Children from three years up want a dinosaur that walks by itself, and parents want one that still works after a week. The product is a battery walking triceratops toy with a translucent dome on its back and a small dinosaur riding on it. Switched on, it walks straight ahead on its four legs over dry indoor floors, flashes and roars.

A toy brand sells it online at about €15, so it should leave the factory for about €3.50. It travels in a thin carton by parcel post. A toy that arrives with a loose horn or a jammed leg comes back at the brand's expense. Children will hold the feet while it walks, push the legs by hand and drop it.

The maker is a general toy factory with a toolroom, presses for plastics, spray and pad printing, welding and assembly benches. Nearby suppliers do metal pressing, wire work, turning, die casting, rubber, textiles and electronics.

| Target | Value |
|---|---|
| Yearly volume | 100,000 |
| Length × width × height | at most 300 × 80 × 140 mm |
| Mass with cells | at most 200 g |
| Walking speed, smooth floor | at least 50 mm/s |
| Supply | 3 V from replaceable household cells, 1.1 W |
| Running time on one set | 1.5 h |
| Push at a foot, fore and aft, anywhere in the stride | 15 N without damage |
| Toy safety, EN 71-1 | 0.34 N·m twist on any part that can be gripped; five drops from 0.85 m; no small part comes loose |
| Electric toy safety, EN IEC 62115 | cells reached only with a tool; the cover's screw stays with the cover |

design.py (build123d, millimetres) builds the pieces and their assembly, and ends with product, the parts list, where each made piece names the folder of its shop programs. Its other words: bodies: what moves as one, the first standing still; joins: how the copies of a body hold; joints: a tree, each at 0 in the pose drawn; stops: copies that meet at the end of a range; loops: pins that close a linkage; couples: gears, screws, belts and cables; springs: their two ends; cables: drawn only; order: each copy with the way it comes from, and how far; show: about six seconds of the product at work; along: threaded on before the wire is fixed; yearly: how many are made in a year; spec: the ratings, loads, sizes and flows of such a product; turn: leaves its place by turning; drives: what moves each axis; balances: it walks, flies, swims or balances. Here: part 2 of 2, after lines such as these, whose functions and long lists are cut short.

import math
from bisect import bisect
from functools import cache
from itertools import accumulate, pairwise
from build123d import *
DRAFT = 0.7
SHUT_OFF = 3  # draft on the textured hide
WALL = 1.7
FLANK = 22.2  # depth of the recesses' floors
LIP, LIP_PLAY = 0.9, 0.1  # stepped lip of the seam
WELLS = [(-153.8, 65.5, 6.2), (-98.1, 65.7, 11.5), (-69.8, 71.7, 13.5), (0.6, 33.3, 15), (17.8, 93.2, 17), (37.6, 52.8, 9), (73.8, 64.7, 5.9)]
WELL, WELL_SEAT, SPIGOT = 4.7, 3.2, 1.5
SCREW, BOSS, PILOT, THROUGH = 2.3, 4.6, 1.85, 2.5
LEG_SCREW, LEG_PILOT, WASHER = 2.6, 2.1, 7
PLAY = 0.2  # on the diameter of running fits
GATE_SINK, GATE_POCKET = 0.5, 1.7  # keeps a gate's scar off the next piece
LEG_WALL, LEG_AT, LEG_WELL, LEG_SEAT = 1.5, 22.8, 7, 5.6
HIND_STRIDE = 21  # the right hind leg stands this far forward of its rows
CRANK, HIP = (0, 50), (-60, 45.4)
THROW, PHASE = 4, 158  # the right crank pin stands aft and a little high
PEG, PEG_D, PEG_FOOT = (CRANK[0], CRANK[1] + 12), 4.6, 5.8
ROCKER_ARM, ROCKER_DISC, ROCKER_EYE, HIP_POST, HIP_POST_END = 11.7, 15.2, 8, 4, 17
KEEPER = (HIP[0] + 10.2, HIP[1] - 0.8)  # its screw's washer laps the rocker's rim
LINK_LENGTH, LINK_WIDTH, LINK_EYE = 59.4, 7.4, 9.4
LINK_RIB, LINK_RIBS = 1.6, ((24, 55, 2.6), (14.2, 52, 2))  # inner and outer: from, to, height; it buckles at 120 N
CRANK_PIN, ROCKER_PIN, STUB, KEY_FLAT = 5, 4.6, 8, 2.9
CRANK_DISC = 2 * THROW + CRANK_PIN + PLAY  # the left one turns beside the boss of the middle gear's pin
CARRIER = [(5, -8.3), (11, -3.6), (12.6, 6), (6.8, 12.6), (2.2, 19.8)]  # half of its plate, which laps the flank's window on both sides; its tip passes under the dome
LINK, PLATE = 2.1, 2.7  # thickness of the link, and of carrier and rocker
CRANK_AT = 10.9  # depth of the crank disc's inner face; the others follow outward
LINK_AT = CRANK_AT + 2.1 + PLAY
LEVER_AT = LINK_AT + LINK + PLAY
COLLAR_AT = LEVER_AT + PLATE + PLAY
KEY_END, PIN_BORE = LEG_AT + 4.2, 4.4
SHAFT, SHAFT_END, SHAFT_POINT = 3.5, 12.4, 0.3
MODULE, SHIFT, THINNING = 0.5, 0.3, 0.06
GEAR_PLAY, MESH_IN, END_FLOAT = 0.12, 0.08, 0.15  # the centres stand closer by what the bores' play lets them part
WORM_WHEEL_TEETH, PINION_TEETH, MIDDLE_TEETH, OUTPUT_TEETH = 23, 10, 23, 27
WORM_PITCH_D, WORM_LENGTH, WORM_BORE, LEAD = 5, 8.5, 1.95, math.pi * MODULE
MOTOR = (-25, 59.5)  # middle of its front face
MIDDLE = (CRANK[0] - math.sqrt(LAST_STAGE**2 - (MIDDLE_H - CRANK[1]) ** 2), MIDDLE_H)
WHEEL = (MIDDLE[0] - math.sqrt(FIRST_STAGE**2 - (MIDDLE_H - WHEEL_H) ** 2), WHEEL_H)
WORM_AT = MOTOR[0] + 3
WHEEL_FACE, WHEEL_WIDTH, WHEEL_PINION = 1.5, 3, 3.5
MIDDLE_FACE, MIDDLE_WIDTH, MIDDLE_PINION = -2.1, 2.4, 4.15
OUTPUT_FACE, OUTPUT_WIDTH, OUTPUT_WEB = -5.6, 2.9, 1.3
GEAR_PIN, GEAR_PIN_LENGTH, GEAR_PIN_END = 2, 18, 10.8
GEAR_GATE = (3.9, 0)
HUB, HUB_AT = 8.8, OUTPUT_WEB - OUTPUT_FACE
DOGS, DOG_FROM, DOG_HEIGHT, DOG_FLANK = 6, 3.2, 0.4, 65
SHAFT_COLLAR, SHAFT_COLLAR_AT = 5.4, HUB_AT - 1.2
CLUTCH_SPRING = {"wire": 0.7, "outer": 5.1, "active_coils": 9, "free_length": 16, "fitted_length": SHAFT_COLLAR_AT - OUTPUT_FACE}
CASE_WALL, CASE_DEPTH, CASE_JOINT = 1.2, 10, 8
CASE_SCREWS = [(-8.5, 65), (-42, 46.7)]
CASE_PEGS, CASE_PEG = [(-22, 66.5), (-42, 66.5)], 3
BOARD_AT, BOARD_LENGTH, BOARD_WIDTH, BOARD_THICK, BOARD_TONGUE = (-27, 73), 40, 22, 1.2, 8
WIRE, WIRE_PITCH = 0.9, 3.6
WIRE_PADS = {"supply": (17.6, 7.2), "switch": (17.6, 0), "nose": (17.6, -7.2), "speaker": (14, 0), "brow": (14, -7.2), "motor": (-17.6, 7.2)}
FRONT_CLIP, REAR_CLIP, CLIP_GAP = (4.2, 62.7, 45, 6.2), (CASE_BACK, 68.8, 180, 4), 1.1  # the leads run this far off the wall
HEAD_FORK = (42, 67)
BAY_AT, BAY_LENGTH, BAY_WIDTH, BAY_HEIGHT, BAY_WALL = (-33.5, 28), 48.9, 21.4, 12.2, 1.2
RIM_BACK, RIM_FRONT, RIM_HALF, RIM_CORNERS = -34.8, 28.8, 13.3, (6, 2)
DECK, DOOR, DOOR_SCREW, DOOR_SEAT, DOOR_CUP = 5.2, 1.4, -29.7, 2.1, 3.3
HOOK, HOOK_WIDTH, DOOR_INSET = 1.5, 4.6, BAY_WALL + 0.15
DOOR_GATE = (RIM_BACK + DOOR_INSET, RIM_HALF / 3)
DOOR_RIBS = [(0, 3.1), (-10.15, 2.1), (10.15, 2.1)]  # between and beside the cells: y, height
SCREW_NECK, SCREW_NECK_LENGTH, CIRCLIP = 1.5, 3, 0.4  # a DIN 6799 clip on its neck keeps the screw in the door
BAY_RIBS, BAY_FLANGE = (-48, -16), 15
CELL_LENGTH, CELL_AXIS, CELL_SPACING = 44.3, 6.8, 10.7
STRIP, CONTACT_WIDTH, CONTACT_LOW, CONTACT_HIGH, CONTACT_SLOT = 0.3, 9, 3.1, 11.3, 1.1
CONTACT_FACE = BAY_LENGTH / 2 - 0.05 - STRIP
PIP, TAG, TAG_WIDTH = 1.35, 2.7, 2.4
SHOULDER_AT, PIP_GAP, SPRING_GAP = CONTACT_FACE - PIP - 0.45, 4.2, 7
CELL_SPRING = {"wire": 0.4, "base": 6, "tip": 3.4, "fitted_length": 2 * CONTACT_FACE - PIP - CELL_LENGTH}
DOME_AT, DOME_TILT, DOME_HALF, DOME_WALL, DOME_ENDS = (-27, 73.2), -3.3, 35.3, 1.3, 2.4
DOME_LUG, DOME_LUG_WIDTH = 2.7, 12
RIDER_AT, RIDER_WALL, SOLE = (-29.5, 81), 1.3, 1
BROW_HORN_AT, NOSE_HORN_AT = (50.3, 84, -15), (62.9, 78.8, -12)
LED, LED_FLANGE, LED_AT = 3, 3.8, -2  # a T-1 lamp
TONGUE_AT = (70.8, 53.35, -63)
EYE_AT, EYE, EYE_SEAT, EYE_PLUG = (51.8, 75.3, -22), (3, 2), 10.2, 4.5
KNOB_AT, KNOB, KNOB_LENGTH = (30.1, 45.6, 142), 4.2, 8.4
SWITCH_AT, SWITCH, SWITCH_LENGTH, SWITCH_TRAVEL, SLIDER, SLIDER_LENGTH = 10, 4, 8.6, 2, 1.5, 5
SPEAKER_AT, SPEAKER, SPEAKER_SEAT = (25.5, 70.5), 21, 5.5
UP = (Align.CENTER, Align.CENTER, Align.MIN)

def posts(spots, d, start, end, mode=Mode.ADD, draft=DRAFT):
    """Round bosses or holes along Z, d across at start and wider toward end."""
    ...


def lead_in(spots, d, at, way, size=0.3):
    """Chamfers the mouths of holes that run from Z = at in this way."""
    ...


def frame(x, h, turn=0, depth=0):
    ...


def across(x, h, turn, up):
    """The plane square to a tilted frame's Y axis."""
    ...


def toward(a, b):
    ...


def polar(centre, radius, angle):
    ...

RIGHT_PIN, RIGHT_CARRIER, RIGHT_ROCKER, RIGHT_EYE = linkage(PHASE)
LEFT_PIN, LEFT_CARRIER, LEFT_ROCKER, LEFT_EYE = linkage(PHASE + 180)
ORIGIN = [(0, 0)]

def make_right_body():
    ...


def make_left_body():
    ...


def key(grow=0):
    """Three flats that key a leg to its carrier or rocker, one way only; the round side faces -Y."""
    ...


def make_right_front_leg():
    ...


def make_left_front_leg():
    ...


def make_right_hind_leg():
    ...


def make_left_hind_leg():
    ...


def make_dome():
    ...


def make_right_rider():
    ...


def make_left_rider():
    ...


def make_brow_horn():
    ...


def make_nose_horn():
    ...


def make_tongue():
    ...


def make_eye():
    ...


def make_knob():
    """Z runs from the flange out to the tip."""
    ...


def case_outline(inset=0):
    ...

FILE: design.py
@cache
def case_forms(left):
    """The outside and the room of one half of the gearbox, drawn toward the right."""
    floor = CASE_DEPTH - CASE_WALL
    tabs = [(BOARD_AT[0] + way * (BOARD_LENGTH / 2 + 0.8), BOARD_AT[1]) for way in (-1, 1)]
    ends = (WHEEL_WIDTH + WHEEL_PINION - WHEEL_FACE + END_FLOAT, floor) if left else (WHEEL_FACE + END_FLOAT, MIDDLE_FACE + END_FLOAT)
    with BuildPart() as outside:
        extrude(case_outline(), amount=CASE_DEPTH, taper=1)
        posts([CRANK], HUB + 3.4, CASE_DEPTH, CRANK_AT - PLAY, draft=-2)
        # pegs for the body, the carrier's guide peg on its foot, the rocker's post and its keeper
        posts([PEG], PEG_FOOT, LEVER_AT - PLAY, CASE_DEPTH)
        for spots, d, end, draft in ((CASE_PEGS, CASE_PEG, CASE_DEPTH + 3, 0), ([PEG], PEG_D, COLLAR_AT, 0), ([HIP], HIP_POST, HIP_POST_END, DRAFT)):
            posts(spots, d, end - 0.4, CASE_DEPTH, draft=draft)
            posts(spots, d, end - 0.4, end, draft=-40)
        posts([KEEPER], BOSS, COLLAR_AT, CASE_DEPTH)
        posts([PEG, KEEPER], PILOT - 0.06, COLLAR_AT - 6.5, COLLAR_AT, Mode.SUBTRACT, 0.55)
        with BuildSketch():  # the board slides over the right half's ledges into the left half's notched tabs
            with Locations(*[(x, h - 2.9) for x, h in tabs]):
                Rectangle(1.4, 5.8 if left else 2.9, align=(Align.CENTER, Align.MIN))
        extrude(amount=BOARD_TONGUE / 2 + 2.5, taper=1)
        for *place, half in (FRONT_CLIP, REAR_CLIP):
            with BuildSketch(frame(*place)):
                with Locations((-0.6, 0)):
                    Rectangle(2 * CLIP_GAP + 1.7, 1.5, align=(Align.MIN, Align.CENTER))
            extrude(amount=half + CASE_WALL, taper=1)
        if left:
            posts([WHEEL, MIDDLE], GEAR_PIN + 2.4, CASE_DEPTH, GEAR_PIN_END + 1.1, draft=-2)
            posts(CASE_SCREWS, BOSS, -CASE_JOINT, 0.5)
            posts(CASE_SCREWS, THROUGH, 1.2, CASE_DEPTH, Mode.SUBTRACT)
        else:
            posts([MIDDLE], GEAR_PIN + 2.2, ends[1], 0.5)
    with BuildPart() as room:
        extrude(case_outline(CASE_WALL), amount=floor, taper=1)
        with BuildSketch():  # bulkhead for the motor's nose
            with Locations((MOTOR[0] + 0.8, MOTOR[1] - 3)):
                Rectangle(1.2, 30)
        extrude(amount=floor, taper=-DRAFT, mode=Mode.SUBTRACT)
        with Locations(*[(MOTOR[0] - back, MOTOR[1], 7.6) for back in (6, 19)]):  # ribs on the motor's flat
            Box(1, 10, CASE_WALL, align=UP, mode=Mode.SUBTRACT)
        posts([WHEEL], GEAR_PIN + 2.2, ends[0], floor, Mode.SUBTRACT)
        with BuildSketch(frame(*PEG, FRONT_CLIP[2])):  # a cored column ties the guide peg to the sloping wall
            Circle(PEG_FOOT / 2 - 0.2)
            Rectangle(PEG_FOOT / 2, PEG_FOOT - 0.4, align=(Align.MIN, Align.CENTER))
        extrude(amount=floor, taper=-DRAFT, mode=Mode.SUBTRACT)
        posts([PEG], THROUGH, CASE_DEPTH + 0.7, 0)
        posts([KEEPER], PILOT, CASE_DEPTH + 0.7, floor)
        posts([HIP], HIP_POST - 2.6, HIP_POST_END - 2, floor)
        # the clips' eyes, and the slits through which the leads are pressed in
        for *place, half in (FRONT_CLIP, REAR_CLIP):
            for length, depth in ((2 * CLIP_GAP - 0.4, half), (2 * CLIP_GAP + 2, WIRE / 2)):
                with BuildSketch(frame(*place)):
                    with Locations((0.2, 0)):
                        Rectangle(length, 3, align=(Align.MIN, Align.CENTER))
                extrude(amount=depth, taper=SHUT_OFF)
        if left:
            posts(CASE_SCREWS, BOSS, -CASE_JOINT, floor, Mode.SUBTRACT)
            posts(CASE_SCREWS, PILOT - 0.06, 0, -CASE_JOINT - 0.5, draft=0.55)
            posts([WHEEL, MIDDLE], GEAR_PIN - 0.03, 2, GEAR_PIN_END, draft=0)
        else:
            posts([MIDDLE], GEAR_PIN + 2.2, ends[1], floor, Mode.SUBTRACT)
            posts(CASE_SCREWS, BOSS + 2.2, CASE_JOINT - 1.5, floor, Mode.SUBTRACT)
            posts(CASE_SCREWS, BOSS + 0.3, CASE_JOINT, CASE_JOINT - 2, draft=2)  # loose: the gear pins locate the halves
            posts(CASE_SCREWS, THROUGH, CASE_JOINT - 1, CASE_DEPTH + 0.5, draft=0)
            socket = GEAR_PIN_LENGTH - GEAR_PIN_END + PLAY
            posts([MIDDLE], GEAR_PIN + 0.04, socket, -3, draft=0.55)
            with BuildSketch(frame(*WHEEL, toward(WHEEL, MIDDLE), socket)):  # a slot, so that both pins go in
                SlotOverall(GEAR_PIN + 0.3, GEAR_PIN + 0.04)
            extrude(amount=-socket, taper=-0.55)
            for spot, end in zip((WHEEL, MIDDLE), ends):
                posts([spot], GEAR_PIN - 0.1, end + 0.5, end - 0.1, draft=40)
            with BuildSketch(frame(*MIDDLE, toward(MIDDLE, WHEEL), ends[0])):  # half of this boss gives way to the worm wheel
                Rectangle(3, 6, align=(Align.MIN, Align.CENTER))
            extrude(amount=-4, taper=-1)
        posts([CRANK], HUB + 0.15, 2, CRANK_AT, draft=0)
        # seats of the motor's two bosses, the slot for its tags, the notches for the board
        for x, d in ((MOTOR[0] + 0.8, 6), (MOTOR[0] - 25.8, 10)):
            with BuildPart():
                with BuildSketch(frame(x, MOTOR[1], depth=-d)):
                    Rectangle(3.4, 2 * d)
                extrude(amount=2 * d, taper=SHUT_OFF)
                with Locations((x, MOTOR[1])):
                    Cylinder(d / 2 + 0.05, 4, rotation=(0, 90, 0), mode=Mode.INTERSECT)
        with BuildSketch(Plane.XY.offset(-0.5)):
            with Locations((MOTOR[0] - 25.8, MOTOR[1])):
                Rectangle(2.6, 16.6)
        extrude(amount=1.8, taper=SHUT_OFF)
        if left:
            with BuildSketch(Plane.XY.offset(-0.5)):
                with Locations(*[(x, h + BOARD_THICK / 2) for x, h in tabs]):
                    Rectangle(2.6, BOARD_THICK + 0.55)
            extrude(amount=BOARD_TONGUE / 2 + 0.65, taper=2.4)
    return outside.part, room.part


def case_half(left):
    outside, room = case_forms(left)
    with BuildPart() as half:
        add(outside)
        add(room, mode=Mode.SUBTRACT)
        if left:
            mirror(about=Plane.XY, mode=Mode.REPLACE)
    return half.part


def make_right_gearbox():
    return case_half(left=False)


def make_left_gearbox():
    return case_half(left=True)


def teeth(count, shift=0, addendum=1):
    """A 20 degree involute gear with a tooth on +X."""
    pressure, pitch = math.radians(20), MODULE * count / 2
    base, root, tip = pitch * math.cos(pressure), pitch - MODULE * (1.25 - shift), pitch + MODULE * (addendum + shift)

    def half(r):
        roll = math.acos(min(base / r, 1))
        return math.degrees((math.pi / 2 + 2 * shift * math.tan(pressure) - THINNING / MODULE) / count + math.tan(pressure) - pressure - math.tan(roll) + roll)

    radii = max(base, root), (max(base, root) + tip) / 2, tip
    with BuildSketch() as gear:
        with BuildLine():
            for k in range(count):
                angle = 360 * k / count
                for way in (-1, 1):
                    ThreePointArc(*[polar((0, 0), r, angle + way * half(r)) for r in radii])
                    if base > root:
                        Line(*[polar((0, 0), r, angle + way * half(base)) for r in (root, base)])
                Line(*[polar((0, 0), tip, angle + way * half(tip)) for way in (-1, 1)])
                Line(polar((0, 0), root, angle + half(root)), polar((0, 0), root, angle + 360 / count - half(root)))
        make_face()
    return gear.sketch


def compound_gear(count, shift, width, pinion):
    """A wheel under Z = 0 and a pinion under that, free on a pin."""
    with BuildPart() as gear:
        extrude(teeth(count, shift), amount=-width)
        extrude(teeth(PINION_TEETH, SHIFT, 0.95).moved(Pos(Z=-width)), amount=-pinion)
        posts(ORIGIN, GEAR_PIN + GEAR_PLAY, 0, -width - pinion, Mode.SUBTRACT, 0)
        lead_in(ORIGIN, GEAR_PIN + GEAR_PLAY, -width - pinion, 1, 0.2)
        posts([GEAR_GATE], GATE_POCKET, -GATE_SINK, 0, Mode.SUBTRACT, 5)
    return gear.part


def make_worm_wheel():
    return compound_gear(WORM_WHEEL_TEETH, 0, WHEEL_WIDTH, WHEEL_PINION)


def make_middle_gear():
    return compound_gear(MIDDLE_TEETH, -SHIFT, MIDDLE_WIDTH, MIDDLE_PINION)


def add_dogs(root, way, height, inner, mode):
    """Radial ridges or grooves of the clutch, from Z = root in this way."""
    slope = math.tan(math.radians(DOG_FLANK))
    foot = 0.25 + DOG_HEIGHT * slope
    with BuildSketch(Plane.YZ.offset(inner), mode=Mode.PRIVATE) as section:
        Polygon(*[(side * (foot - up * slope), root + way * up) for side, up in ((-1, 0), (1, 0), (1, height), (-1, height))], align=None)
    dog = extrude(section.sketch, amount=HUB / 2 + 0.3 - inner, dir=(1, 0, 0), mode=Mode.PRIVATE)
    with PolarLocations(0, DOGS):
        add(dog, mode=mode)


def make_output_gear():
    """Rides on the left crank's hub, which lies in its hollow, and lifts against the spring when the legs are held."""
    with BuildPart() as gear:
        extrude(teeth(OUTPUT_TEETH, -SHIFT), amount=-OUTPUT_WIDTH)
        posts(ORIGIN, HUB + GEAR_PLAY, -OUTPUT_WEB, -OUTPUT_WIDTH, Mode.SUBTRACT, 0)
        lead_in(ORIGIN, HUB + GEAR_PLAY, -OUTPUT_WIDTH, 1)
        posts(ORIGIN, SHAFT + 0.25, 0, -OUTPUT_WEB, Mode.SUBTRACT, 0)
        add_dogs(-OUTPUT_WEB, -1, DOG_HEIGHT, DOG_FROM, Mode.ADD)
        posts([GEAR_GATE], GATE_POCKET, -GATE_SINK, 0, Mode.SUBTRACT, 5)
    return gear.part


def make_clutch_spring():
    with BuildPart() as tube:
        posts(ORIGIN, CLUTCH_SPRING["outer"], 0, CLUTCH_SPRING["fitted_length"], draft=0)
        posts(ORIGIN, CLUTCH_SPRING["outer"] - 2 * CLUTCH_SPRING["wire"], 0, CLUTCH_SPRING["fitted_length"], Mode.SUBTRACT, 0)
    return tube.part


def make_worm():
    """Single start, right hand; its groove crosses +X at Z = 0."""
    pitch, slope = WORM_PITCH_D / 2, math.tan(math.radians(20))
    root, tip = pitch - 1.25 * MODULE, pitch + MODULE
    with BuildPart(mode=Mode.PRIVATE) as groove:
        with BuildLine():
            Helix(LEAD, LEAD, pitch)
        with BuildSketch(Plane.XZ):
            Polygon(*[(r, way * (LEAD / 4 + THINNING / 2 + (r - pitch) * slope)) for r, way in ((root, -1), (tip + 0.1, -1), (tip + 0.1, 1), (root, 1))], align=None)
        sweep(is_frenet=True)
    with BuildPart() as worm:
        Cylinder(tip, WORM_LENGTH, align=UP, rotation=(0, 0, 90))
        for turn in range(-1, math.ceil(WORM_LENGTH / LEAD) + 1):
            add(groove.part.moved(Pos(Z=turn * LEAD)), mode=Mode.SUBTRACT)
        posts(ORIGIN, WORM_BORE, 0, WORM_LENGTH - 1.2, Mode.SUBTRACT, 0)  # pressed on the 130 motor's 2 mm shaft
        lead_in(ORIGIN, WORM_BORE, 0, 1)
    return worm.part


def make_crankshaft():
    """Knurled under both cranks. The left one stops on the shaft's end, the right one on the collar, which also seats the spring."""
    with BuildPart() as shaft:
        posts(ORIGIN, SHAFT, -SHAFT_END, SHAFT_END - PLAY, draft=0)
        posts(ORIGIN, SHAFT_COLLAR, SHAFT_COLLAR_AT, HUB_AT, draft=0)
        chamfer([e for e in shaft.edges().filter_by(GeomType.CIRCLE) if e.radius > SHAFT / 2 + 0.1 or abs(e.center().Z) > CRANK_AT], SHAFT_POINT)
    return shaft.part


# Linkage


def make_crank():
    """The pin stands on +Y. The hub is the journal in the gearbox's wall, and its end has the clutch's grooves."""
    disc, face, end = (depth - HUB_AT for depth in (CRANK_AT, LINK_AT - PLAY, LEVER_AT + PIN_BORE - 2 * PLAY))
    pin = [(0, THROW)]
    with BuildPart() as crank:
        posts(ORIGIN, CRANK_DISC, disc, face, draft=0)
        posts(ORIGIN, HUB, 0.3, disc, draft=0)
        posts(ORIGIN, HUB, 0.3, 0, draft=-30)
        posts(pin, CRANK_PIN, face, end - 0.4, draft=0)
        posts(pin, CRANK_PIN, end - 0.4, end, draft=-40)
        posts(ORIGIN, SHAFT - 0.08, 0, SHAFT_END - HUB_AT, Mode.SUBTRACT, 0)
        posts(ORIGIN, SHAFT - 1.3, 0, face, Mode.SUBTRACT, 0)
        lead_in(ORIGIN, SHAFT - 0.08, 0, 1)
        posts(pin, 1.6, end, face - 1, Mode.SUBTRACT, -1)
        add_dogs(0, 1, DOG_HEIGHT + 0.05, DOG_FROM - 0.2, Mode.SUBTRACT)
    return crank.part


def add_stub():
    """The journal through the flank, ending in the leg's key with a pilot for its screw."""
    shoulder, end = LEG_AT - 0.1 - LEVER_AT, KEY_END - LEVER_AT
    posts(ORIGIN, STUB, shoulder, PLATE)
    extrude(key().moved(Pos(Z=shoulder)), amount=end - shoulder - 0.4)
    extrude(key().moved(Pos(Z=end - 0.4)), amount=0.4, taper=40)
    posts(ORIGIN, LEG_PILOT, 0, end, Mode.SUBTRACT, 0)


def make_carrier():
    """Carries a front leg on the crank pin; its slot, along +Y, rides on the gearbox's peg under a washer-head screw."""
    reach = math.dist(CRANK, PEG)
    with BuildPart() as carrier:
        with BuildSketch() as plate:
            Polygon(*CARRIER, *[(-x, y) for x, y in CARRIER[::-1]], align=None)
            fillet(plate.vertices(), 3.4)
        extrude(amount=PLATE)
        for grow, depth, taper in ((0, PLATE, 0), (0.6, 0.3, 45)):
            with BuildSketch():
                SlotCenterPoint((0, reach), (0, reach + THROW + PLAY), PEG_D + PLAY + grow)
            extrude(amount=depth, taper=taper, mode=Mode.SUBTRACT)
        add_stub()
        posts(ORIGIN, CRANK_PIN + PLAY, 0, PIN_BORE, Mode.SUBTRACT, 0)
        lead_in(ORIGIN, CRANK_PIN + PLAY, 0, 1)
    return carrier.part


def make_rocker():
    """Carries a hind leg. Its hub turns on the gearbox's post and bears on its wall; the link's pin stands on +Y, on the inner face."""
    pin, pin_end, hub_end = [(0, ROCKER_ARM)], LINK_AT - 0.15 - LEVER_AT, CASE_DEPTH + PLAY - LEVER_AT
    tangent = math.degrees(math.asin((ROCKER_DISC - ROCKER_EYE) / 2 / ROCKER_ARM))
    flank = [polar(centre, d / 2, tangent) for centre, d in ((*ORIGIN, ROCKER_DISC), (*pin, ROCKER_EYE))]
    with BuildPart() as rocker:
        with BuildSketch():
            with BuildLine():
                for (x, y), bulge in zip(flank, (-ROCKER_DISC / 2, ROCKER_ARM + ROCKER_EYE / 2)):
                    ThreePointArc((x, y), (0, bulge), (-x, y))
                for way in (-1, 1):
                    Line(*[(way * x, y) for x, y in flank])
            make_face()
        extrude(amount=PLATE)
        add_stub()
        posts(ORIGIN, STUB, 0, hub_end, draft=-DRAFT)
        posts(ORIGIN, HIP_POST + PLAY, HIP_POST_END + 0.4 - LEVER_AT, hub_end, Mode.SUBTRACT)
        lead_in(ORIGIN, HIP_POST + PLAY, hub_end, 1, 0.5)
        posts(pin, ROCKER_PIN, 0, pin_end + 0.3, draft=0)
        posts(pin, ROCKER_PIN, pin_end + 0.3, pin_end, draft=-40)
        posts(pin, PILOT, pin_end, PLATE, Mode.SUBTRACT, 0)
    return rocker.part


def make_link():
    with BuildPart() as link:
        with BuildSketch() as bar:
            with Locations((LINK_LENGTH / 2, 0)):
                Rectangle(LINK_LENGTH, LINK_WIDTH)
            with Locations((0, 0), (LINK_LENGTH, 0)):
                Circle(LINK_EYE / 2)
            fillet([v for v in bar.vertices() if abs(v.Y) > 2], 3)
            Circle((CRANK_PIN + PLAY) / 2, mode=Mode.SUBTRACT)
            with Locations((LINK_LENGTH, 0)):
                Circle((ROCKER_PIN + PLAY) / 2, mode=Mode.SUBTRACT)
        extrude(amount=LINK)
        lead_in(ORIGIN, CRANK_PIN + PLAY, 0, 1)
        for face, way, (start, end, height) in zip((0, LINK), (-1, 1), LINK_RIBS):  # ribs against buckling
            with BuildSketch(Plane.XY.offset(face)):
                with Locations(((start + end) / 2, 0)):
                    SlotOverall(end - start, LINK_RIB)
            extrude(amount=way * height, taper=1)
    return link.part


# Battery box, door and contacts; Z is up from the door's outer face


def rim_outline(inset=0):
    with BuildSketch() as outline:
        with Locations(((RIM_BACK + RIM_FRONT) / 2, 0)):
            Rectangle(RIM_FRONT - RIM_BACK - 2 * inset, 2 * (RIM_HALF - inset))
        for end, radius in zip((0, -1), RIM_CORNERS):
            fillet(outline.vertices().group_by(Axis.X)[end], radius - inset)
    return outline.sketch


def hook_window():
    with BuildPart() as window:
        with BuildSketch(Plane.XY.offset(DOOR - 0.1)):
            with Locations((RIM_FRONT - BAY_WALL - 0.85, 0)):
                Rectangle(1.7, HOOK_WIDTH + 0.4)
        extrude(amount=DECK + 0.5, taper=-2.4)
    return window.part


def tag_ways():
    """The terminals' tags go up through the deck and the front wall."""
    with BuildPart() as ways:
        with BuildSketch(Plane.XY.offset(CONTACT_HIGH + 0.1)):
            with Locations(*[(CONTACT_FACE, side * CELL_SPACING / 2) for side in (-1, 1)]):
                Rectangle(TAG + STRIP + 0.05, TAG_WIDTH + 0.4, align=(Align.MIN, Align.CENTER))
        extrude(amount=DECK - CONTACT_HIGH - 0.1, taper=-SHUT_OFF)
        extrude(ways.faces().group_by(Axis.Z)[0], amount=DECK, taper=-DRAFT)
    return ways.part


def make_battery_box():
    end, screw = BAY_LENGTH / 2 + BAY_WALL, [(DOOR_SCREW, 0)]
    with BuildPart() as box:
        # rim, deck and flanges
        extrude(rim_outline().moved(Pos(Z=DECK)), amount=-DECK, taper=1)
        extrude(rim_outline().moved(Pos(Z=DECK)), amount=BAY_WALL)
        with Locations((sum(BAY_RIBS) / 2 - BAY_AT[0], 0, DECK)):
            Box(BAY_RIBS[1] - BAY_RIBS[0] + 6, 2 * BAY_FLANGE, BAY_WALL, align=UP)
        # tub
        with BuildSketch(Plane.XY.offset(DECK + BAY_WALL)):
            Rectangle(2 * end, BAY_WIDTH + 2 * BAY_WALL + 0.3)
        extrude(amount=BAY_HEIGHT - DECK, taper=1)
        fillet(box.edges().group_by(Axis.Z)[-1].filter_by(Axis.X), 5)
        with BuildPart(mode=Mode.SUBTRACT) as bay:
            with BuildSketch():
                Rectangle(2 * SHOULDER_AT + 0.16, BAY_WIDTH + 0.3)
            extrude(amount=BAY_HEIGHT, taper=DRAFT)
            fillet(bay.edges().group_by(Axis.Z)[-1].filter_by(Axis.X), 3.8)
        # the door's rebate, and the hollows beyond the end walls
        extrude(rim_outline(BAY_WALL), amount=DOOR, mode=Mode.SUBTRACT)
        with BuildPart(mode=Mode.SUBTRACT):
            extrude(rim_outline(BAY_WALL).moved(Pos(Z=DOOR)), amount=DECK - DOOR, taper=DRAFT)
            with BuildSketch(Plane.XY.offset(DECK)):
                Rectangle(2 * end, 2 * RIM_HALF)
            extrude(amount=-DECK, taper=DRAFT, mode=Mode.SUBTRACT)
        # slots for the contact plates, and the gaps in their shoulders
        for way, y, width in ((1, -CELL_SPACING / 2, CONTACT_WIDTH), (1, CELL_SPACING / 2, CONTACT_WIDTH), (-1, 0, CELL_SPACING + CONTACT_WIDTH)):
            with BuildPart(mode=Mode.SUBTRACT) as slot:
                with BuildSketch():
                    with Locations((way * (BAY_LENGTH - CONTACT_SLOT + 0.1) / 2, y)):
                        Rectangle(CONTACT_SLOT, width + 0.4)
                extrude(amount=CONTACT_HIGH + 0.1, taper=0.5)
                fillet(slot.edges().group_by(Axis.Z)[-1].filter_by(Axis.X), 1.9)
        with BuildSketch():
            for way in (-1, 1):
                for side, gap in ((-way, PIP_GAP), (way, SPRING_GAP)):
                    with Locations((way * (SHOULDER_AT + 0.6), side * CELL_SPACING / 2)):
                        Rectangle(2, gap + 0.12)
        extrude(amount=CELL_AXIS + SPRING_GAP / 2 + 0.2, taper=0.5, mode=Mode.SUBTRACT)
        add(tag_ways(), mode=Mode.SUBTRACT)
        # ledge for the door's hook, with a window over it
        with Locations((RIM_FRONT - BAY_WALL - 0.2, 0)):
            Box(RIM_FRONT - BAY_WALL - SHOULDER_AT, HOOK_WIDTH + 0.4, DOOR + HOOK + 0.3, align=(Align.MAX, Align.CENTER, Align.MIN), mode=Mode.SUBTRACT)
        with Locations((RIM_FRONT - BAY_WALL - 0.85, 0)):
            Box(1.7, HOOK_WIDTH + 0.4, DOOR - 0.1, align=UP)
        add(hook_window(), mode=Mode.SUBTRACT)
        # screw boss and the ridge between the cells
        posts(screw, BOSS, DOOR_CUP + CIRCLIP, DECK)
        posts(screw, BOSS + 0.2, DECK + BAY_WALL, BAY_HEIGHT - 0.5, draft=-1)
        posts(screw, PILOT - 0.08, BAY_HEIGHT, DOOR_CUP, Mode.SUBTRACT, 0.55)
        with Locations((0, 0, BAY_HEIGHT - 2)):
            Box(BAY_LENGTH - 12, 1, 2.5, align=UP)
    return box.part


def make_battery_door():
    """It has no edge to grip: undoing the screw lifts it, by the clip on the screw's neck."""
    screw, hook = [(DOOR_SCREW, 0)], RIM_FRONT - BAY_WALL - 0.2
    with BuildPart() as door:
        extrude(rim_outline(DOOR_INSET), amount=DOOR)
        with Locations(DOOR_GATE):
            Box(2 * GATE_SINK, 3, DOOR, align=UP, mode=Mode.SUBTRACT)
        with Locations((hook, 0)):
            Box(3.4, HOOK_WIDTH + 0.8, DOOR, align=UP, mode=Mode.SUBTRACT)
        with Locations((hook - 1.45, 0, DOOR)):
            Box(2.9, HOOK_WIDTH, HOOK, align=UP)
        for y, height in DOOR_RIBS:
            with BuildSketch(Plane.XY.offset(DOOR)):
                with Locations((0, y)):
                    Rectangle(2 * SHOULDER_AT - 0.6, 1.1)
            extrude(amount=height, taper=0.5)
        posts(screw, WELL + 2.3, DOOR, DOOR_CUP, draft=-2)
        posts(screw, WELL, DOOR_SEAT, 0, Mode.SUBTRACT, 2)
        posts(screw, THROUGH, 0, DOOR_CUP, Mode.SUBTRACT, 0)
    return door.part


def make_board():
    with BuildPart() as board:
        with BuildSketch() as outline:
            Rectangle(BOARD_LENGTH - 0.2, BOARD_WIDTH)
            Rectangle(BOARD_LENGTH + 5, BOARD_TONGUE)
            fillet(outline.vertices(), 0.5)
        extrude(amount=BOARD_THICK)
    return board.part


# Bought parts


def make_motor():
    with BuildPart() as can:
        with BuildSketch():
            Circle(10)
            Rectangle(20, 15, mode=Mode.INTERSECT)
        extrude(amount=-25)
        posts(ORIGIN, 6, 0, 1.6, draft=0)
        posts(ORIGIN, 10, -25, -27, draft=0)
        with Locations((7.3, 0, -27.75), (-7.3, 0, -27.75)):
            Box(0.4, 2, 5.5)
        posts(ORIGIN, 2.05, -26, 1.6, Mode.SUBTRACT, 0)
    return can.part


def make_motor_shaft():
    with BuildPart() as shaft:
        posts(ORIGIN, 2, -25.9, 9.5, draft=0)
    return shaft.part


def make_capacitor():
    with BuildPart() as capacitor:
        Cylinder(2.2, 2)
        Cylinder(0.25, 14.2, rotation=(0, 90, 0))
    return capacitor.part


def make_switch():
    """Z runs out along the slider."""
    with BuildPart() as switch:
        with Locations((0, 0, -SWITCH)):
            Box(SWITCH, SWITCH_LENGTH, SWITCH, align=UP)
        with Locations((0, 0, -SWITCH + 1)):
            Box(SWITCH - 1.2, SLIDER + 2 * SWITCH_TRAVEL + 0.5, 2.5, align=UP, mode=Mode.SUBTRACT)
        Box(SLIDER + 0.1, SLIDER + SWITCH_TRAVEL, 2, mode=Mode.SUBTRACT)
        with Locations(*[(0, y, -SWITCH - 3.5) for y in (-2, 0, 2)]):
            Box(0.4, 0.6, 3.5, align=UP)
    return switch.part


def make_slider():
    with BuildPart() as slider:
        with Locations((0, 0, -SWITCH + 1.05)):
            Box(SWITCH - 1.3, SLIDER + SWITCH_TRAVEL + 0.5, 2.4, align=UP)
            Box(SLIDER, SLIDER, SWITCH - 1.05 + SLIDER_LENGTH, align=UP)
    return slider.part


def make_speaker():
    with BuildPart() as speaker:
        posts(ORIGIN, SPEAKER, 0, 2.2, draft=0)
        posts(ORIGIN, 12, 2.2, 4.5, draft=0)
        posts(ORIGIN, SPEAKER - 3, 0, 0.8, Mode.SUBTRACT, -70)
    return speaker.part


def make_led():
    with BuildPart() as led:
        posts(ORIGIN, LED, 1, 5.16, draft=0)
        fillet(led.edges().sort_by(Axis.Z)[-1], 1.4)
        posts(ORIGIN, LED_FLANGE, 0, 1, draft=0)
        with Locations((1.25, 0, -2), (-1.25, 0, -2)):
            Box(0.5, 0.5, 4)
    return led.part


def make_cell():
    with BuildPart() as cell:
        Cylinder(5.15, CELL_LENGTH - 1.2, align=UP)
        chamfer(cell.edges().filter_by(GeomType.CIRCLE), 0.4)
        Cylinder(1.85, CELL_LENGTH, align=UP)
    return cell.part


def contact(width, pips=(), tag=False):
    """A push-in plate that faces the cells on -X, about their axis. Two lanced barbs hold it in its slot."""
    low, high = CONTACT_LOW - CELL_AXIS, CONTACT_HIGH - CELL_AXIS
    with BuildPart() as plate:
        with BuildSketch(Plane.YZ):
            with Locations((0, (low + high) / 2)):
                RectangleRounded(width, high - low, 2)
        extrude(amount=STRIP)
        for side in (-1, 1):
            with BuildSketch(Plane.XZ.offset(side * (width / 2 - 0.45))):
                Polygon((0, 0), (STRIP - CONTACT_SLOT + 0.1, -2.4), (STRIP - CONTACT_SLOT + 0.1, -3), (0, -3), align=None)
            extrude(amount=0.35, both=True)
        for y in pips:
            with Locations(Plane.YZ * Pos(y, 0, -PIP)):
                Cone(1.4, 1.9, PIP, align=UP)
        if tag:
            with Locations((STRIP + TAG / 2, 0, high - STRIP)):
                Box(TAG, TAG_WIDTH, STRIP, align=UP)
            posts([(STRIP + TAG - 0.9, 0)], WIRE, high - STRIP, high, Mode.SUBTRACT, 0)
    return plate.part


def make_plus_contact():
    return contact(CONTACT_WIDTH, pips=[0], tag=True)


def make_minus_contact():
    return contact(CONTACT_WIDTH, tag=True)


def make_bridge_contact():
    return contact(CELL_SPACING + CONTACT_WIDTH, pips=[-CELL_SPACING / 2])


def make_cell_spring():
    """Conical; it comes crimped to its plate by the wide turn."""
    with BuildPart() as spring:
        for wire, mode in ((0, Mode.ADD), (CELL_SPRING["wire"], Mode.SUBTRACT)):
            Cone(CELL_SPRING["base"] / 2 - wire, CELL_SPRING["tip"] / 2 - wire, CELL_SPRING["fitted_length"], align=UP, mode=mode)
    return spring.part


def make_circlip():
    with BuildPart() as clip:
        with BuildSketch():
            Circle(2)
            Circle(SCREW_NECK / 2, mode=Mode.SUBTRACT)
            Rectangle(2, 0.85 * SCREW_NECK, align=(Align.MIN, Align.CENTER), mode=Mode.SUBTRACT)
        extrude(amount=CIRCLIP)
    return clip.part


def make_gear_pin():
    with BuildPart() as pin:
        Cylinder(GEAR_PIN / 2, GEAR_PIN_LENGTH, align=UP)
        chamfer(pin.edges().filter_by(GeomType.CIRCLE), 0.2)
    return pin.part


def make_screw(d, length, washer=0, neck=0):
    """A pan-head tapping screw with a cross recess; a captive one has a plain neck under its head."""
    with BuildPart() as screw:
        posts(ORIGIN, 1.9 * d, 0, 0.83 * d, draft=0)
        fillet(screw.edges().sort_by(Axis.Z)[-1], 0.35 * d)
        with Locations((0, 0, 0.83 * d)):
            for turn in (0, 90):
                Box(d, 0.22 * d, d, rotation=(0, 0, turn), mode=Mode.SUBTRACT)
        if neck:
            posts(ORIGIN, SCREW_NECK, 0, -neck, draft=0)
        posts(ORIGIN, d, -neck, 0.8 * d - length, draft=0)
        posts(ORIGIN, d, 0.8 * d - length, -length, draft=-26.5)
        if washer:
            posts(ORIGIN, washer, 0, 0.6, draft=0)
    return screw.part


# Places in the product's frame

SIDE = Plane.XZ.location


def right(x=0, h=0, depth=0, turn=0):
    return SIDE * Location((x, h, depth), (0, 0, turn))


def left(x, h, depth, turn=0):
    """The same piece turned over, for the left flank."""
    return right(x, h, -depth, turn) * Rot(Y=180)


def at(x, h, depth=0):
    return [x, -depth, h]


def heading(angle):
    return at(*polar((0, 0), 1, angle))


def meshed(turn, count, other, direction):
    """The angle at which a gear's gaps meet its mate's teeth."""
    return direction + 180 - 180 / other - (turn - direction) * count / other


OUTPUT_TURN = PHASE + 90
MIDDLE_TURN = meshed(OUTPUT_TURN, OUTPUT_TEETH, PINION_TEETH, toward(CRANK, MIDDLE))
WHEEL_TURN = meshed(MIDDLE_TURN, MIDDLE_TEETH, PINION_TEETH, toward(MIDDLE, WHEEL))
WORM_TURN = 360 * (WORM_AT - WHEEL[0]) / LEAD + (WHEEL_TURN - 90) * WORM_WHEEL_TEETH
MOTOR_PLACE = Plane(at(*MOTOR), x_dir=(0, 0, -1), z_dir=(1, 0, 0)).location
SWITCH_PLACE = Plane(at(*polar(KNOB_AT, SWITCH_AT, KNOB_AT[2])), x_dir=heading(KNOB_AT[2] + 90), z_dir=heading(KNOB_AT[2] + 180)).location
BAY = Location(at(*BAY_AT))
CELL_SEATS = [BAY * Location((way * CONTACT_FACE, way * CELL_SPACING / 2, CELL_AXIS), (0, -90 * way, 0)) for way in (-1, 1)]
CLUTCH_SEAT = right(*CRANK, OUTPUT_FACE, OUTPUT_TURN)

if __name__ == "__main__":
    crank, carrier, rocker, link, eye, cell, led = make_crank(), make_carrier(), make_rocker(), make_link(), make_eye(), make_cell(), make_led()
    cell_spring, gear_pin = make_cell_spring(), make_gear_pin()
    screw, leg_screw, link_screw = make_screw(SCREW, 8), make_screw(LEG_SCREW, 8), make_screw(SCREW, 5, washer=WASHER)
    assembly = Compound(children=[
        SIDE * make_left_body(),  # Left body-1
        SIDE * make_right_body(),  # Right body-1
        right(*RIGHT_PIN, LEG_AT) * make_right_front_leg(),  # Right front leg-1
        right(*LEFT_PIN, -LEG_AT, LEFT_CARRIER - RIGHT_CARRIER) * make_left_front_leg(),  # Left front leg-1
        right(*HIP, LEG_AT, HIND_STRIDE) * make_right_hind_leg(),  # Right hind leg-1
        right(*HIP, -LEG_AT, HIND_STRIDE + LEFT_ROCKER - RIGHT_ROCKER) * make_left_hind_leg(),  # Left hind leg-1
        Location(at(*DOME_AT), (0, -DOME_TILT, 0)) * make_dome(),  # Dome-1
        right(*RIDER_AT) * make_left_rider(),  # Left rider half-1
        right(*RIDER_AT) * make_right_rider(),  # Right rider half-1
        SIDE * across(*BROW_HORN_AT, 0).location * make_brow_horn(),  # Brow horn-1
        SIDE * across(*NOSE_HORN_AT, 0).location * make_nose_horn(),  # Nose horn-1
        right(*TONGUE_AT[:2], 0, TONGUE_AT[2]) * make_tongue(),  # Tongue-1
        *[side(*EYE_AT[:2], EYE_SEAT, EYE_AT[2]) * eye for side in (right, left)],  # Eye
        SWITCH_PLACE * Pos(0, -SWITCH_TRAVEL / 2, SWITCH_AT - KNOB_LENGTH) * make_knob(),  # Switch knob-1

        SIDE * make_left_gearbox(),  # Left gearbox half-1
        SIDE * make_right_gearbox(),  # Right gearbox half-1
        MOTOR_PLACE * Location((0, 0, WORM_AT - MOTOR[0]), (0, 0, WORM_TURN)) * make_worm(),  # Worm-1
        right(*WHEEL, WHEEL_FACE, WHEEL_TURN) * make_worm_wheel(),  # Worm wheel-1
        right(*MIDDLE, MIDDLE_FACE, MIDDLE_TURN) * make_middle_gear(),  # Middle gear-1
        CLUTCH_SEAT * make_output_gear(),  # Output gear-1
        CLUTCH_SEAT * make_clutch_spring(),  # Clutch spring-1
        right(*CRANK, 0, PHASE) * make_crankshaft(),  # Crankshaft-1
        right(*CRANK, HUB_AT, PHASE - 90) * crank,  # Crank-1
        left(*CRANK, HUB_AT, OUTPUT_TURN) * crank,  # Crank-2
        right(*RIGHT_PIN, LEVER_AT, RIGHT_CARRIER - 90) * carrier,  # Leg carrier-1
        left(*LEFT_PIN, LEVER_AT, LEFT_CARRIER - 90) * carrier,  # Leg carrier-2
        right(*RIGHT_PIN, LINK_AT, toward(RIGHT_PIN, RIGHT_EYE)) * link,  # Link-1
        left(*LEFT_PIN, LINK_AT, toward(LEFT_EYE, LEFT_PIN)) * link,  # Link-2
        right(*HIP, LEVER_AT, RIGHT_ROCKER - 90) * rocker,  # Hip rocker-1
        left(*HIP, LEVER_AT, LEFT_ROCKER - 90) * rocker,  # Hip rocker-2
        BAY * make_battery_box(),  # Battery box-1
        BAY * make_battery_door(),  # Battery door-1
        Location(at(*BOARD_AT)) * make_board(),  # Sound board-1
        MOTOR_PLACE * make_motor(),  # Motor-1
        MOTOR_PLACE * make_motor_shaft(),  # Motor shaft-1
        MOTOR_PLACE * Location((0, 0, -29.5), (90, 0, 0)) * make_capacitor(),  # Motor capacitor-1
        SWITCH_PLACE * make_switch(),  # Switch-1
        SWITCH_PLACE * Pos(Y=-SWITCH_TRAVEL / 2) * make_slider(),  # Switch slider-1
        right(*SPEAKER_AT, -SPEAKER_SEAT) * make_speaker(),  # Speaker-1
        *[SIDE * across(*place, LED_AT).location * led for place in (BROW_HORN_AT, NOSE_HORN_AT)],  # Horn LED
        BAY * Pos(CONTACT_FACE, -CELL_SPACING / 2, CELL_AXIS) * make_plus_contact(),  # Plus contact-1
        BAY * Pos(CONTACT_FACE, CELL_SPACING / 2, CELL_AXIS) * make_minus_contact(),  # Minus contact-1
        BAY * Location((-CONTACT_FACE, 0, CELL_AXIS), (0, 0, 180)) * make_bridge_contact(),  # Bridge contact-1
        CELL_SEATS[0] * cell_spring,  # Bridge spring-1
        CELL_SEATS[1] * cell_spring,  # Minus spring-1
        *[seat * Pos(Z=CELL_SPRING["fitted_length"]) * cell for seat in CELL_SEATS],  # Cell
        *[right(*spot, -GEAR_PIN_END) * gear_pin for spot in (WHEEL, MIDDLE)],  # Gear pin
        *[right(x, h, WELL_SEAT) * screw for x, h, _ in WELLS],  # Body screw
        *[right(*spot, CASE_DEPTH) * screw for spot in CASE_SCREWS],  # Gearbox screw
        BAY * Location((DOOR_SCREW, 0, DOOR_SEAT), (180, 0, 0)) * make_screw(SCREW, 8, neck=SCREW_NECK_LENGTH),  # Door screw-1
        BAY * Pos(DOOR_SCREW, 0, DOOR_CUP) * make_circlip(),  # Door screw clip-1
        *[side(*spot, LEG_AT + LEG_SEAT) * leg_screw for side, spot in ((right, RIGHT_PIN), (left, LEFT_PIN), (right, HIP), (left, HIP))],  # Leg screw
        left(*RIGHT_EYE, 0.15 - LINK_AT) * link_screw,  # Link screw-1
        right(*LEFT_EYE, 0.15 - LINK_AT) * link_screw,  # Link screw-2
        *[side(*spot, COLLAR_AT) * link_screw for side in (right, left) for spot in (PEG, KEEPER)],  # Keeper screw
    ])

GREEN, BLACK, WHITE, MAGENTA = "#3fd23f plastic", "black plastic", "white plastic", "#e0189a translucent plastic"
ACETAL, CROSS, FROM_RIGHT, FROM_LEFT, FROM_BELOW = "acetal (POM)", [0, 1, 0], [0, -1, 0], [0, 1, 0], [0, 0, -1]
MOTOR_NAME, SWITCH_NAME = "130 brushed DC motor 3 V with knurled shaft, 10000 rpm free, 0.8 mN m at 0.46 A", "slide switch SS-12D00 G5, 0.5 A"
MINUS_NAME, BRIDGE_NAME = (f"push-in AAA {kind} contact plate with crimped conical spring, free length 6" for kind in ("minus", "double"))
WASHER_SCREW = {"bought": "washer-head tapping screw 2.3 x 5", "finish": "zinc steel", "material": "steel", "grams": 0.4,
                "threads": [{"male": True, "d": SCREW, "pitch": -1, "from": [0, 0, 0], "to": [0, 0, -5]}]}


def made(folder, material, finish, **more):
    return {"folder": folder, "material": material, "finish": finish, **more}


def put(*copies, way=FROM_RIGHT, travel=45):
    return {"put": list(copies), "from": way, "travel": travel}


def group(name, *steps):
    return {"group": name, "steps": [{"put": steps[0]}, *steps[1:]]}


def seated(copy, body, seat, spring):
    return {"copy": copy, "from": [body, list(seat.position)], "to": [body, list((seat * Pos(Z=spring["fitted_length"])).position)]}


def lead(colour, *points):
    """A 28 AWG lead through points given as x, h, depth."""
    way = [Vector(at(*p)) for p in points]
    runs = [(b - a) / (b - a).length ** 2 for a, b in pairwise(way)]
    return {"d": WIRE, "finish": f"{colour} plastic", "through": [["frame", list(p), list((a + b).normalized())] for p, a, b in zip(way, runs[:1] + runs, runs + runs[-1:])]}


def from_pad(pair, pin, lane):
    """A lead's way from the board: up from its pad, over the tab and through a clip of the gearbox, at this depth."""
    x, y = WIRE_PADS[pair]
    way, depth = math.copysign(1, x), (1.5 - pin) * WIRE_PITCH - y
    clip, radius = FRONT_CLIP if way > 0 else REAR_CLIP, 3.9 + 0.6 * (BOARD_LENGTH / 2 - 2.4 - abs(x))
    x, eye = BOARD_AT[0] + x, polar(clip, CLIP_GAP, clip[2])
    bend = [polar((x + way * radius, BOARD_AT[1] + BOARD_THICK + 0.5), radius, 90 + way * angle) for angle in (90, 45, 0, -45)]
    rise = [(*p, depth + (lane - depth) * share) for p, share in zip([(x, BOARD_AT[1]), *bend], (0, 0, 0.1, 0.3, 0.55))]
    lead_up = [(0.6, 70, lane + (depth - lane) * 0.1)] if way > 0 else [(eye[0], 74.5, lane + (depth - lane) * 0.2)]
    return [*rise, *lead_up, *[(*polar(eye, run, clip[2] - 90 * way), lane) for run in (-2, 1.5)]]


def to_tag(side, lane):
    """Down the gearbox's nose and back under it to a battery tag."""
    x, h, depth = BAY_AT[0] + CONTACT_FACE + STRIP + TAG - 0.9, BAY_AT[1] + CONTACT_HIGH + WIRE / 2, side * CELL_SPACING / 2
    return [(9.3, 59.1, lane), (11, 54.5, lane), (11, 47.5, (lane + depth) / 2), (6.3, 41, depth), (0, h, depth), (x, h, depth)]


def to_lamp(place, pin, lane):
    """Along the neck, over the speaker, through the fork and up to one leg of a horn's LED."""
    tilted, fork = frame(*place), 0.9 * lane - 5.5
    foot = tilted.origin + tilted.x_dir * (pin - 1.5) * 2.5 + tilted.y_dir * (LED_AT - 3.5)
    below = foot - tilted.y_dir * 2
    neck = [(9, 60.5, lane), (14, 60, lane), (28, 63.5, lane - 1), (37, 66.2, fork + 2), (*HEAD_FORK, fork)]
    return [*neck, (below.X - 2, min(below.Y - 3.3, HEAD_FORK[1] + 1.7), fork * 0.7), (below.X, below.Y, 0), (foot.X, foot.Y, 0)]


SWITCH_PINS = polar(KNOB_AT, SWITCH_AT + SWITCH + 3.2, KNOB_AT[2])
MOTOR_TAGS, LANE = REAR_CLIP[0] - CLIP_GAP, WIRE + 0.25

product = {
    "name": "Battery walking triceratops toy",
    "yearly": 100000,
    "pieces": {
        "Left body": made("left_body", "ABS", GREEN),
        "Right body": made("right_body", "ABS", GREEN),
        "Right front leg": made("right_front_leg", "ABS", GREEN),
        "Left front leg": made("left_front_leg", "ABS", GREEN),
        "Right hind leg": made("right_hind_leg", "ABS", GREEN),
        "Left hind leg": made("left_hind_leg", "ABS", GREEN),
        "Dome": made("dome", "ABS", "#ffe014 translucent plastic"),  # dome and rider in the clear grade, MABS
        "Left rider half": made("left_rider", "ABS", "#ff4a28 translucent plastic"),
        "Right rider half": made("right_rider", "ABS", "#ff4a28 translucent plastic"),
        "Brow horn": made("brow_horn", "PS", MAGENTA),
        "Nose horn": made("nose_horn", "PS", MAGENTA),
        "Tongue": made("tongue", "PS", MAGENTA),
        "Eye": made("eye", "PS", "#8a0c28 plastic"),
        "Switch knob": made("knob", "ABS", "#c01810 plastic"),
        "Left gearbox half": made("left_gearbox", "ABS", BLACK),
        "Right gearbox half": made("right_gearbox", "ABS", BLACK),
        "Worm": made("worm", ACETAL, WHITE),
        "Worm wheel": made("worm_wheel", "PA6", WHITE),
        "Middle gear": made("middle_gear", ACETAL, WHITE),
        "Output gear": made("output_gear", "PA6", WHITE),
        "Clutch spring": made("clutch_spring", "spring steel", "steel"),
        "Crankshaft": made("crankshaft", "cold-heading steel C10C", "zinc steel"),
        "Crank": made("crank", ACETAL, WHITE),
        "Leg carrier": made("carrier", "PA6", "#c8c030 plastic"),
        "Link": made("link", "ABS", BLACK),
        "Hip rocker": made("rocker", ACETAL, "#c8c030 plastic"),
        "Battery box": made("battery_box", "ABS", GREEN),
        "Battery door": made("battery_door", "ABS", GREEN),
        "Sound board": made("board", "FR4", "green"),
        "Motor": {"bought": MOTOR_NAME, "finish": "zinc steel", "material": "steel", "grams": 15},
        "Motor shaft": {"bought": MOTOR_NAME, "finish": "steel", "material": "steel", "grams": 1},
        "Motor capacitor": {"bought": "ceramic disc capacitor 100 nF 50 V", "finish": "#c8782a plastic", "material": "ceramic", "grams": 0.1},
        "Switch": {"bought": SWITCH_NAME, "finish": "zinc steel", "material": "steel", "grams": 0.3},
        "Switch slider": {"bought": SWITCH_NAME, "finish": BLACK, "material": ACETAL, "grams": 0.1},
        "Speaker": {"bought": "speaker 21 mm, 8 ohm 0.25 W", "finish": BLACK, "material": "ABS", "grams": 3},
        "Horn LED": {"bought": "LED 3", "finish": "red clear"},
        "Plus contact": {"bought": "push-in AAA plus contact plate", "finish": "nickel", "material": "steel", "grams": 0.25},
        "Minus contact": {"bought": MINUS_NAME, "finish": "nickel", "material": "steel", "grams": 0.25},
        "Minus spring": {"bought": MINUS_NAME, "finish": "nickel", "material": "spring steel", "grams": 0.1},
        "Bridge contact": {"bought": BRIDGE_NAME, "finish": "nickel", "material": "steel", "grams": 0.5},
        "Bridge spring": {"bought": BRIDGE_NAME, "finish": "nickel", "material": "spring steel", "grams": 0.1},
        "Cell": {"bought": "CELL AAA", "grams": 11.5},  # alkaline
        "Gear pin": {"bought": "ISO2338 2x18"},
        "Body screw": {"bought": "TAPPING 2.3x8"},
        "Gearbox screw": {"bought": "TAPPING 2.3x8"},
        "Door screw": {"bought": "captive tapping screw 2.3 x 8", "finish": "zinc steel", "material": "steel", "grams": 0.4,
                       "threads": [{"male": True, "d": SCREW, "pitch": -1, "from": [0, 0, -SCREW_NECK_LENGTH], "to": [0, 0, -8]}]},
        "Door screw clip": {"bought": "DIN6799 1.5"},
        "Leg screw": {"bought": "TAPPING 2.6x8"},
        "Link screw": WASHER_SCREW,
        "Keeper screw": WASHER_SCREW,
    },
    "bodies": {
        "frame": ["Left body-1"],
        "crank": ["Crankshaft-1", "Output gear-1", "Clutch spring-1", "Crank-1", "Crank-2"],  # the gear turns on the crank's hub while the clutch slips
        "middle gear": ["Middle gear-1"],
        "worm wheel": ["Worm wheel-1"],
        "rotor": ["Motor shaft-1", "Worm-1"],
        "right front leg": ["Leg carrier-1", "Right front leg-1", "Leg screw-1"],
        "left front leg": ["Leg carrier-2", "Left front leg-1", "Leg screw-2"],
        "right link": ["Link-1"],
        "left link": ["Link-2"],
        "right hind leg": ["Hip rocker-1", "Right hind leg-1", "Leg screw-3", "Link screw-1"],
        "left hind leg": ["Hip rocker-2", "Left hind leg-1", "Leg screw-4", "Link screw-2"],
        "knob": ["Switch slider-1", "Switch knob-1"],
    },
    "joins": [
        ["Worm-1", "Motor shaft-1", "press"],
        *[[f"Crank-{k}", "Crankshaft-1", "press"] for k in (1, 2)],
        *[[f"Gear pin-{k}", "Left gearbox half-1", "press"] for k in (1, 2)],
        ["Switch knob-1", "Switch slider-1", "press"],
        ["Motor capacitor-1", "Motor-1", "solder"],
        *[[f"{kind} contact-1", "Battery box-1", "press"] for kind in ("Plus", "Minus", "Bridge")],
        ["Sound board-1", "Right gearbox half-1", "glue"],
        ["Right rider half-1", "Left rider half-1", "glue"],
        *[[f"{side} rider half-1", "Dome-1", join] for side in ("Right", "Left") for join in ("glue", "snap")],
        ["Eye-1", "Right body-1", "glue"],
        ["Eye-2", "Left body-1", "glue"],
        ["Speaker-1", "Left body-1", "glue"],
        ["Horn LED-1", "Brow horn-1", "glue"],
        ["Horn LED-2", "Nose horn-1", "glue"],
    ],
    "joints": [
        {"name": "crank", "type": "hinge", "on": "frame", "moves": "crank", "at": at(*CRANK), "axis": CROSS},
        {"name": "middle gear", "type": "hinge", "on": "frame", "moves": "middle gear", "at": at(*MIDDLE), "axis": CROSS},
        {"name": "worm wheel", "type": "hinge", "on": "frame", "moves": "worm wheel", "at": at(*WHEEL), "axis": CROSS},
        {"name": "rotor", "type": "hinge", "on": "frame", "moves": "rotor", "at": at(*MOTOR), "axis": [1, 0, 0]},
        *[joint for side, pin, way in (("right", RIGHT_PIN, 1), ("left", LEFT_PIN, -1)) for joint in (
            {"name": f"{side} shoulder", "type": "hinge", "on": "crank", "moves": f"{side} front leg", "at": at(*pin, way * COLLAR_AT), "axis": CROSS},
            {"name": f"{side} link", "type": "hinge", "on": "crank", "moves": f"{side} link", "at": at(*pin, way * (LINK_AT + LINK / 2)), "axis": CROSS},
            {"name": f"{side} hip", "type": "hinge", "on": "frame", "moves": f"{side} hind leg", "at": at(*HIP, way * (FLANK - WALL)), "axis": CROSS})],
        {"name": "switch", "type": "slide", "on": "frame", "moves": "knob", "at": list(SWITCH_PLACE.position), "axis": CROSS, "range": [0, SWITCH_TRAVEL]},
    ],
    "stops": [{"joint": "switch", "at": end, "between": ["Switch slider-1", "Switch-1"]} for end in (0, SWITCH_TRAVEL)],
    "loops": [loop for side, slot, eye_at, way in (("right", RIGHT_CARRIER, RIGHT_EYE, 1), ("left", LEFT_CARRIER, LEFT_EYE, -1)) for loop in (
        {"between": [f"{side} front leg", "frame"], "type": "slot", "at": at(*PEG, way * (LEVER_AT + PLATE / 2)), "axis": CROSS, "along": heading(slot)},
        {"between": [f"{side} link", f"{side} hind leg"], "at": at(*eye_at, way * (LINK_AT + LINK / 2)), "axis": CROSS})],
    "couples": [
        {"follows": "middle gear", "drive": "crank", "ratio": -OUTPUT_TEETH / PINION_TEETH, "between": ["Middle gear-1", "Output gear-1"]},
        {"follows": "worm wheel", "drive": "middle gear", "ratio": -MIDDLE_TEETH / PINION_TEETH, "between": ["Worm wheel-1", "Middle gear-1"]},
        {"follows": "rotor", "drive": "worm wheel", "ratio": -WORM_WHEEL_TEETH, "between": ["Worm-1", "Worm wheel-1"]},
    ],
    "springs": [seated("Clutch spring-1", "crank", CLUTCH_SEAT, CLUTCH_SPRING), *[seated(f"{kind} spring-1", "frame", seat, CELL_SPRING) for kind, seat in zip(("Bridge", "Minus"), CELL_SEATS)]],
    # 0.8 mN m through 143:1 at 36%, and the clutch's limit. Walking takes under 0.02 N m, at 60 strides a minute
    "drives": [{"joint": "crank", "by": ["Motor-1", "Motor shaft-1"], "rated": 0.04, "peak": 0.07, "speed": 360}],
    "balances": True,
    # Supply: 3 V from two AAA cells, 0.35 A walking and 1.1 A at starting, through a resettable 0.75 A fuse and a polarity MOSFET.
    # Sound rail: through the slide switch, 0.28 A at most, to the voice chip, the speaker's transistor and the LEDs' resistors.
    # Motor rail: through a resettable 0.5 A fuse against a stall, and a 5 A MOSFET whose gate hangs on the sound rail,
    # so the switch stops everything but carries no motor current.
    # Each unit goes in with its own leads; they are pressed into the clips and soldered to the board from above, before the dome goes on
    "cables": [
        lead("black", *from_pad("supply", 2, -4.5 * LANE), *to_tag(-1, -4.5 * LANE)),
        lead("red", *from_pad("supply", 1, -3.5 * LANE), *to_tag(1, -3.5 * LANE)),
        *[lead("orange", *from_pad("switch", pin, lane * LANE), (10.5, 59, (lane * LANE + depth) / 2), (*SWITCH_PINS, depth)) for pin, lane, depth in ((2, -2.5, -2), (1, -0.5, 0))],
        *[lead("white", *from_pad("speaker", pin, lane * LANE), (9, 60.5, lane * LANE), (13, h, lane * LANE / 2 - 1), (*polar(SPEAKER_AT, 8.3, angle), -2.9))
          for pin, lane, h, angle in ((2, -1.5, 61, 215), (1, 0.5, 60, 245))],
        *[lead(colour, *from_pad(pair, pin, (lane - 2 * pin) * LANE), *to_lamp(place, pin, (lane - 2 * pin) * LANE))
          for pair, place, lane in (("brow", BROW_HORN_AT, 6.5), ("nose", NOSE_HORN_AT, 5.5)) for pin, colour in ((1, "blue"), (2, "yellow"))],
        lead("red", *from_pad("motor", 1, -LANE)),
        lead("black", *from_pad("motor", 2, -2.5 * LANE), (MOTOR_TAGS - 0.3, 58, -2.5 * LANE), (MOTOR_TAGS - 0.5, MOTOR[1] - 7.3, -LANE)),
    ],
    "order": [
        group("motor", ["Motor-1", "Motor shaft-1"], put("Worm-1", way=[1, 0, 0], travel=12), put("Motor capacitor-1", way=[-1, 0, 0], travel=8)),
        group("left linkage", ["Hip rocker-2"], put("Link-2"), put("Link screw-2")),
        group("right linkage", ["Hip rocker-1"], put("Link-1", way=FROM_LEFT), put("Link screw-1", way=FROM_LEFT)),
        # a jig holds the cranks by their pins, half a turn apart, while they are pressed on; the drive is run before it goes in
        group("drive", ["Left gearbox half-1"], put("Gear pin-1", "Gear pin-2"), put("Crank-2", way=FROM_LEFT), put("Output gear-1"), put("Clutch spring-1"), put("Crankshaft-1"),
              put("Middle gear-1"), put("Worm wheel-1"), put("@motor"), put("Right gearbox half-1"), put("Gearbox screw-1", "Gearbox screw-2"), put("Crank-1"), put("Sound board-1"),
              put("@right linkage"), put("Leg carrier-1"), put("Keeper screw-1", "Keeper screw-2"),
              put("@left linkage", way=FROM_LEFT), put("Leg carrier-2", way=FROM_LEFT), put("Keeper screw-3", "Keeper screw-4", way=FROM_LEFT)),
        group("battery box", ["Battery box-1"], put("Plus contact-1", way=FROM_BELOW, travel=15),
              *[put(f"{kind} contact-1", f"{kind} spring-1", way=FROM_BELOW, travel=15) for kind in ("Minus", "Bridge")]),
        group("door", ["Battery door-1"], put("Door screw-1", way=FROM_BELOW, travel=15), put("Door screw clip-1", way=[-1, 0, 0], travel=8)),
        group("rider", ["Left rider half-1"], put("Right rider half-1")),
        group("brow horn", ["Brow horn-1"], put("Horn LED-1", way=heading(BROW_HORN_AT[2] - 90), travel=12)),
        group("nose horn", ["Nose horn-1"], put("Horn LED-2", way=heading(NOSE_HORN_AT[2] - 90), travel=12)),
        group("switch", ["Switch-1", "Switch slider-1"], put("Switch knob-1", way=heading(KNOB_AT[2] + 180), travel=8)),
        group("right shell", ["Right body-1"], put("Eye-1", way=FROM_LEFT)),
        {"put": ["Left body-1"]},
        put("Eye-2", "Speaker-1"),
        put("@drive", travel=60),
        {"put": ["@battery box"], "path": [[0, RIM_HALF - BAY_FLANGE - 0.5, 0], [0, 0, -20]]},
        put("@switch"),
        put("Tongue-1"),
        put("@brow horn"),
        put("@nose horn"),
        {"put": ["Dome-1"], "path": [[0, -DOME_LUG_WIDTH / 2 - LIP - 0.6, 0], [0, 0, 45]]},
        put("@right shell"),
        put(*[f"Body screw-{k + 1}" for k in range(len(WELLS))]),
        put("@rider", way=heading(90 + DOME_TILT), travel=20),
        put("Right front leg-1", "Right hind leg-1"),
        put("Leg screw-1", "Leg screw-3"),
        put("Left front leg-1", "Left hind leg-1", way=FROM_LEFT),
        put("Leg screw-2", "Leg screw-4", way=FROM_LEFT),
        put("Cell-1", "Cell-2", way=FROM_BELOW, travel=20),
        {"put": ["@door"], "turn": {"at": at(BAY_AT[0] + RIM_FRONT - 2.8, BAY_AT[1] + DOOR / 2), "axis": CROSS, "angle": -10}, "path": [[-4, 0, -0.7], [0, 0, -12]]},
    ],
    "show": [{"move": {"switch": SWITCH_TRAVEL}, "seconds": 0.4}, {"light": True, "seconds": 0.4}, {"move": {"crank": 1800}, "seconds": 5, "steady": True}, {"move": {"switch": 0}, "seconds": 0.4}],
    "spec": {"grams": 165, "size": [272, None, 124], "volts": 3, "watts": 1.1, "run_hours": 1.5, "use": "toy, indoor"},
}
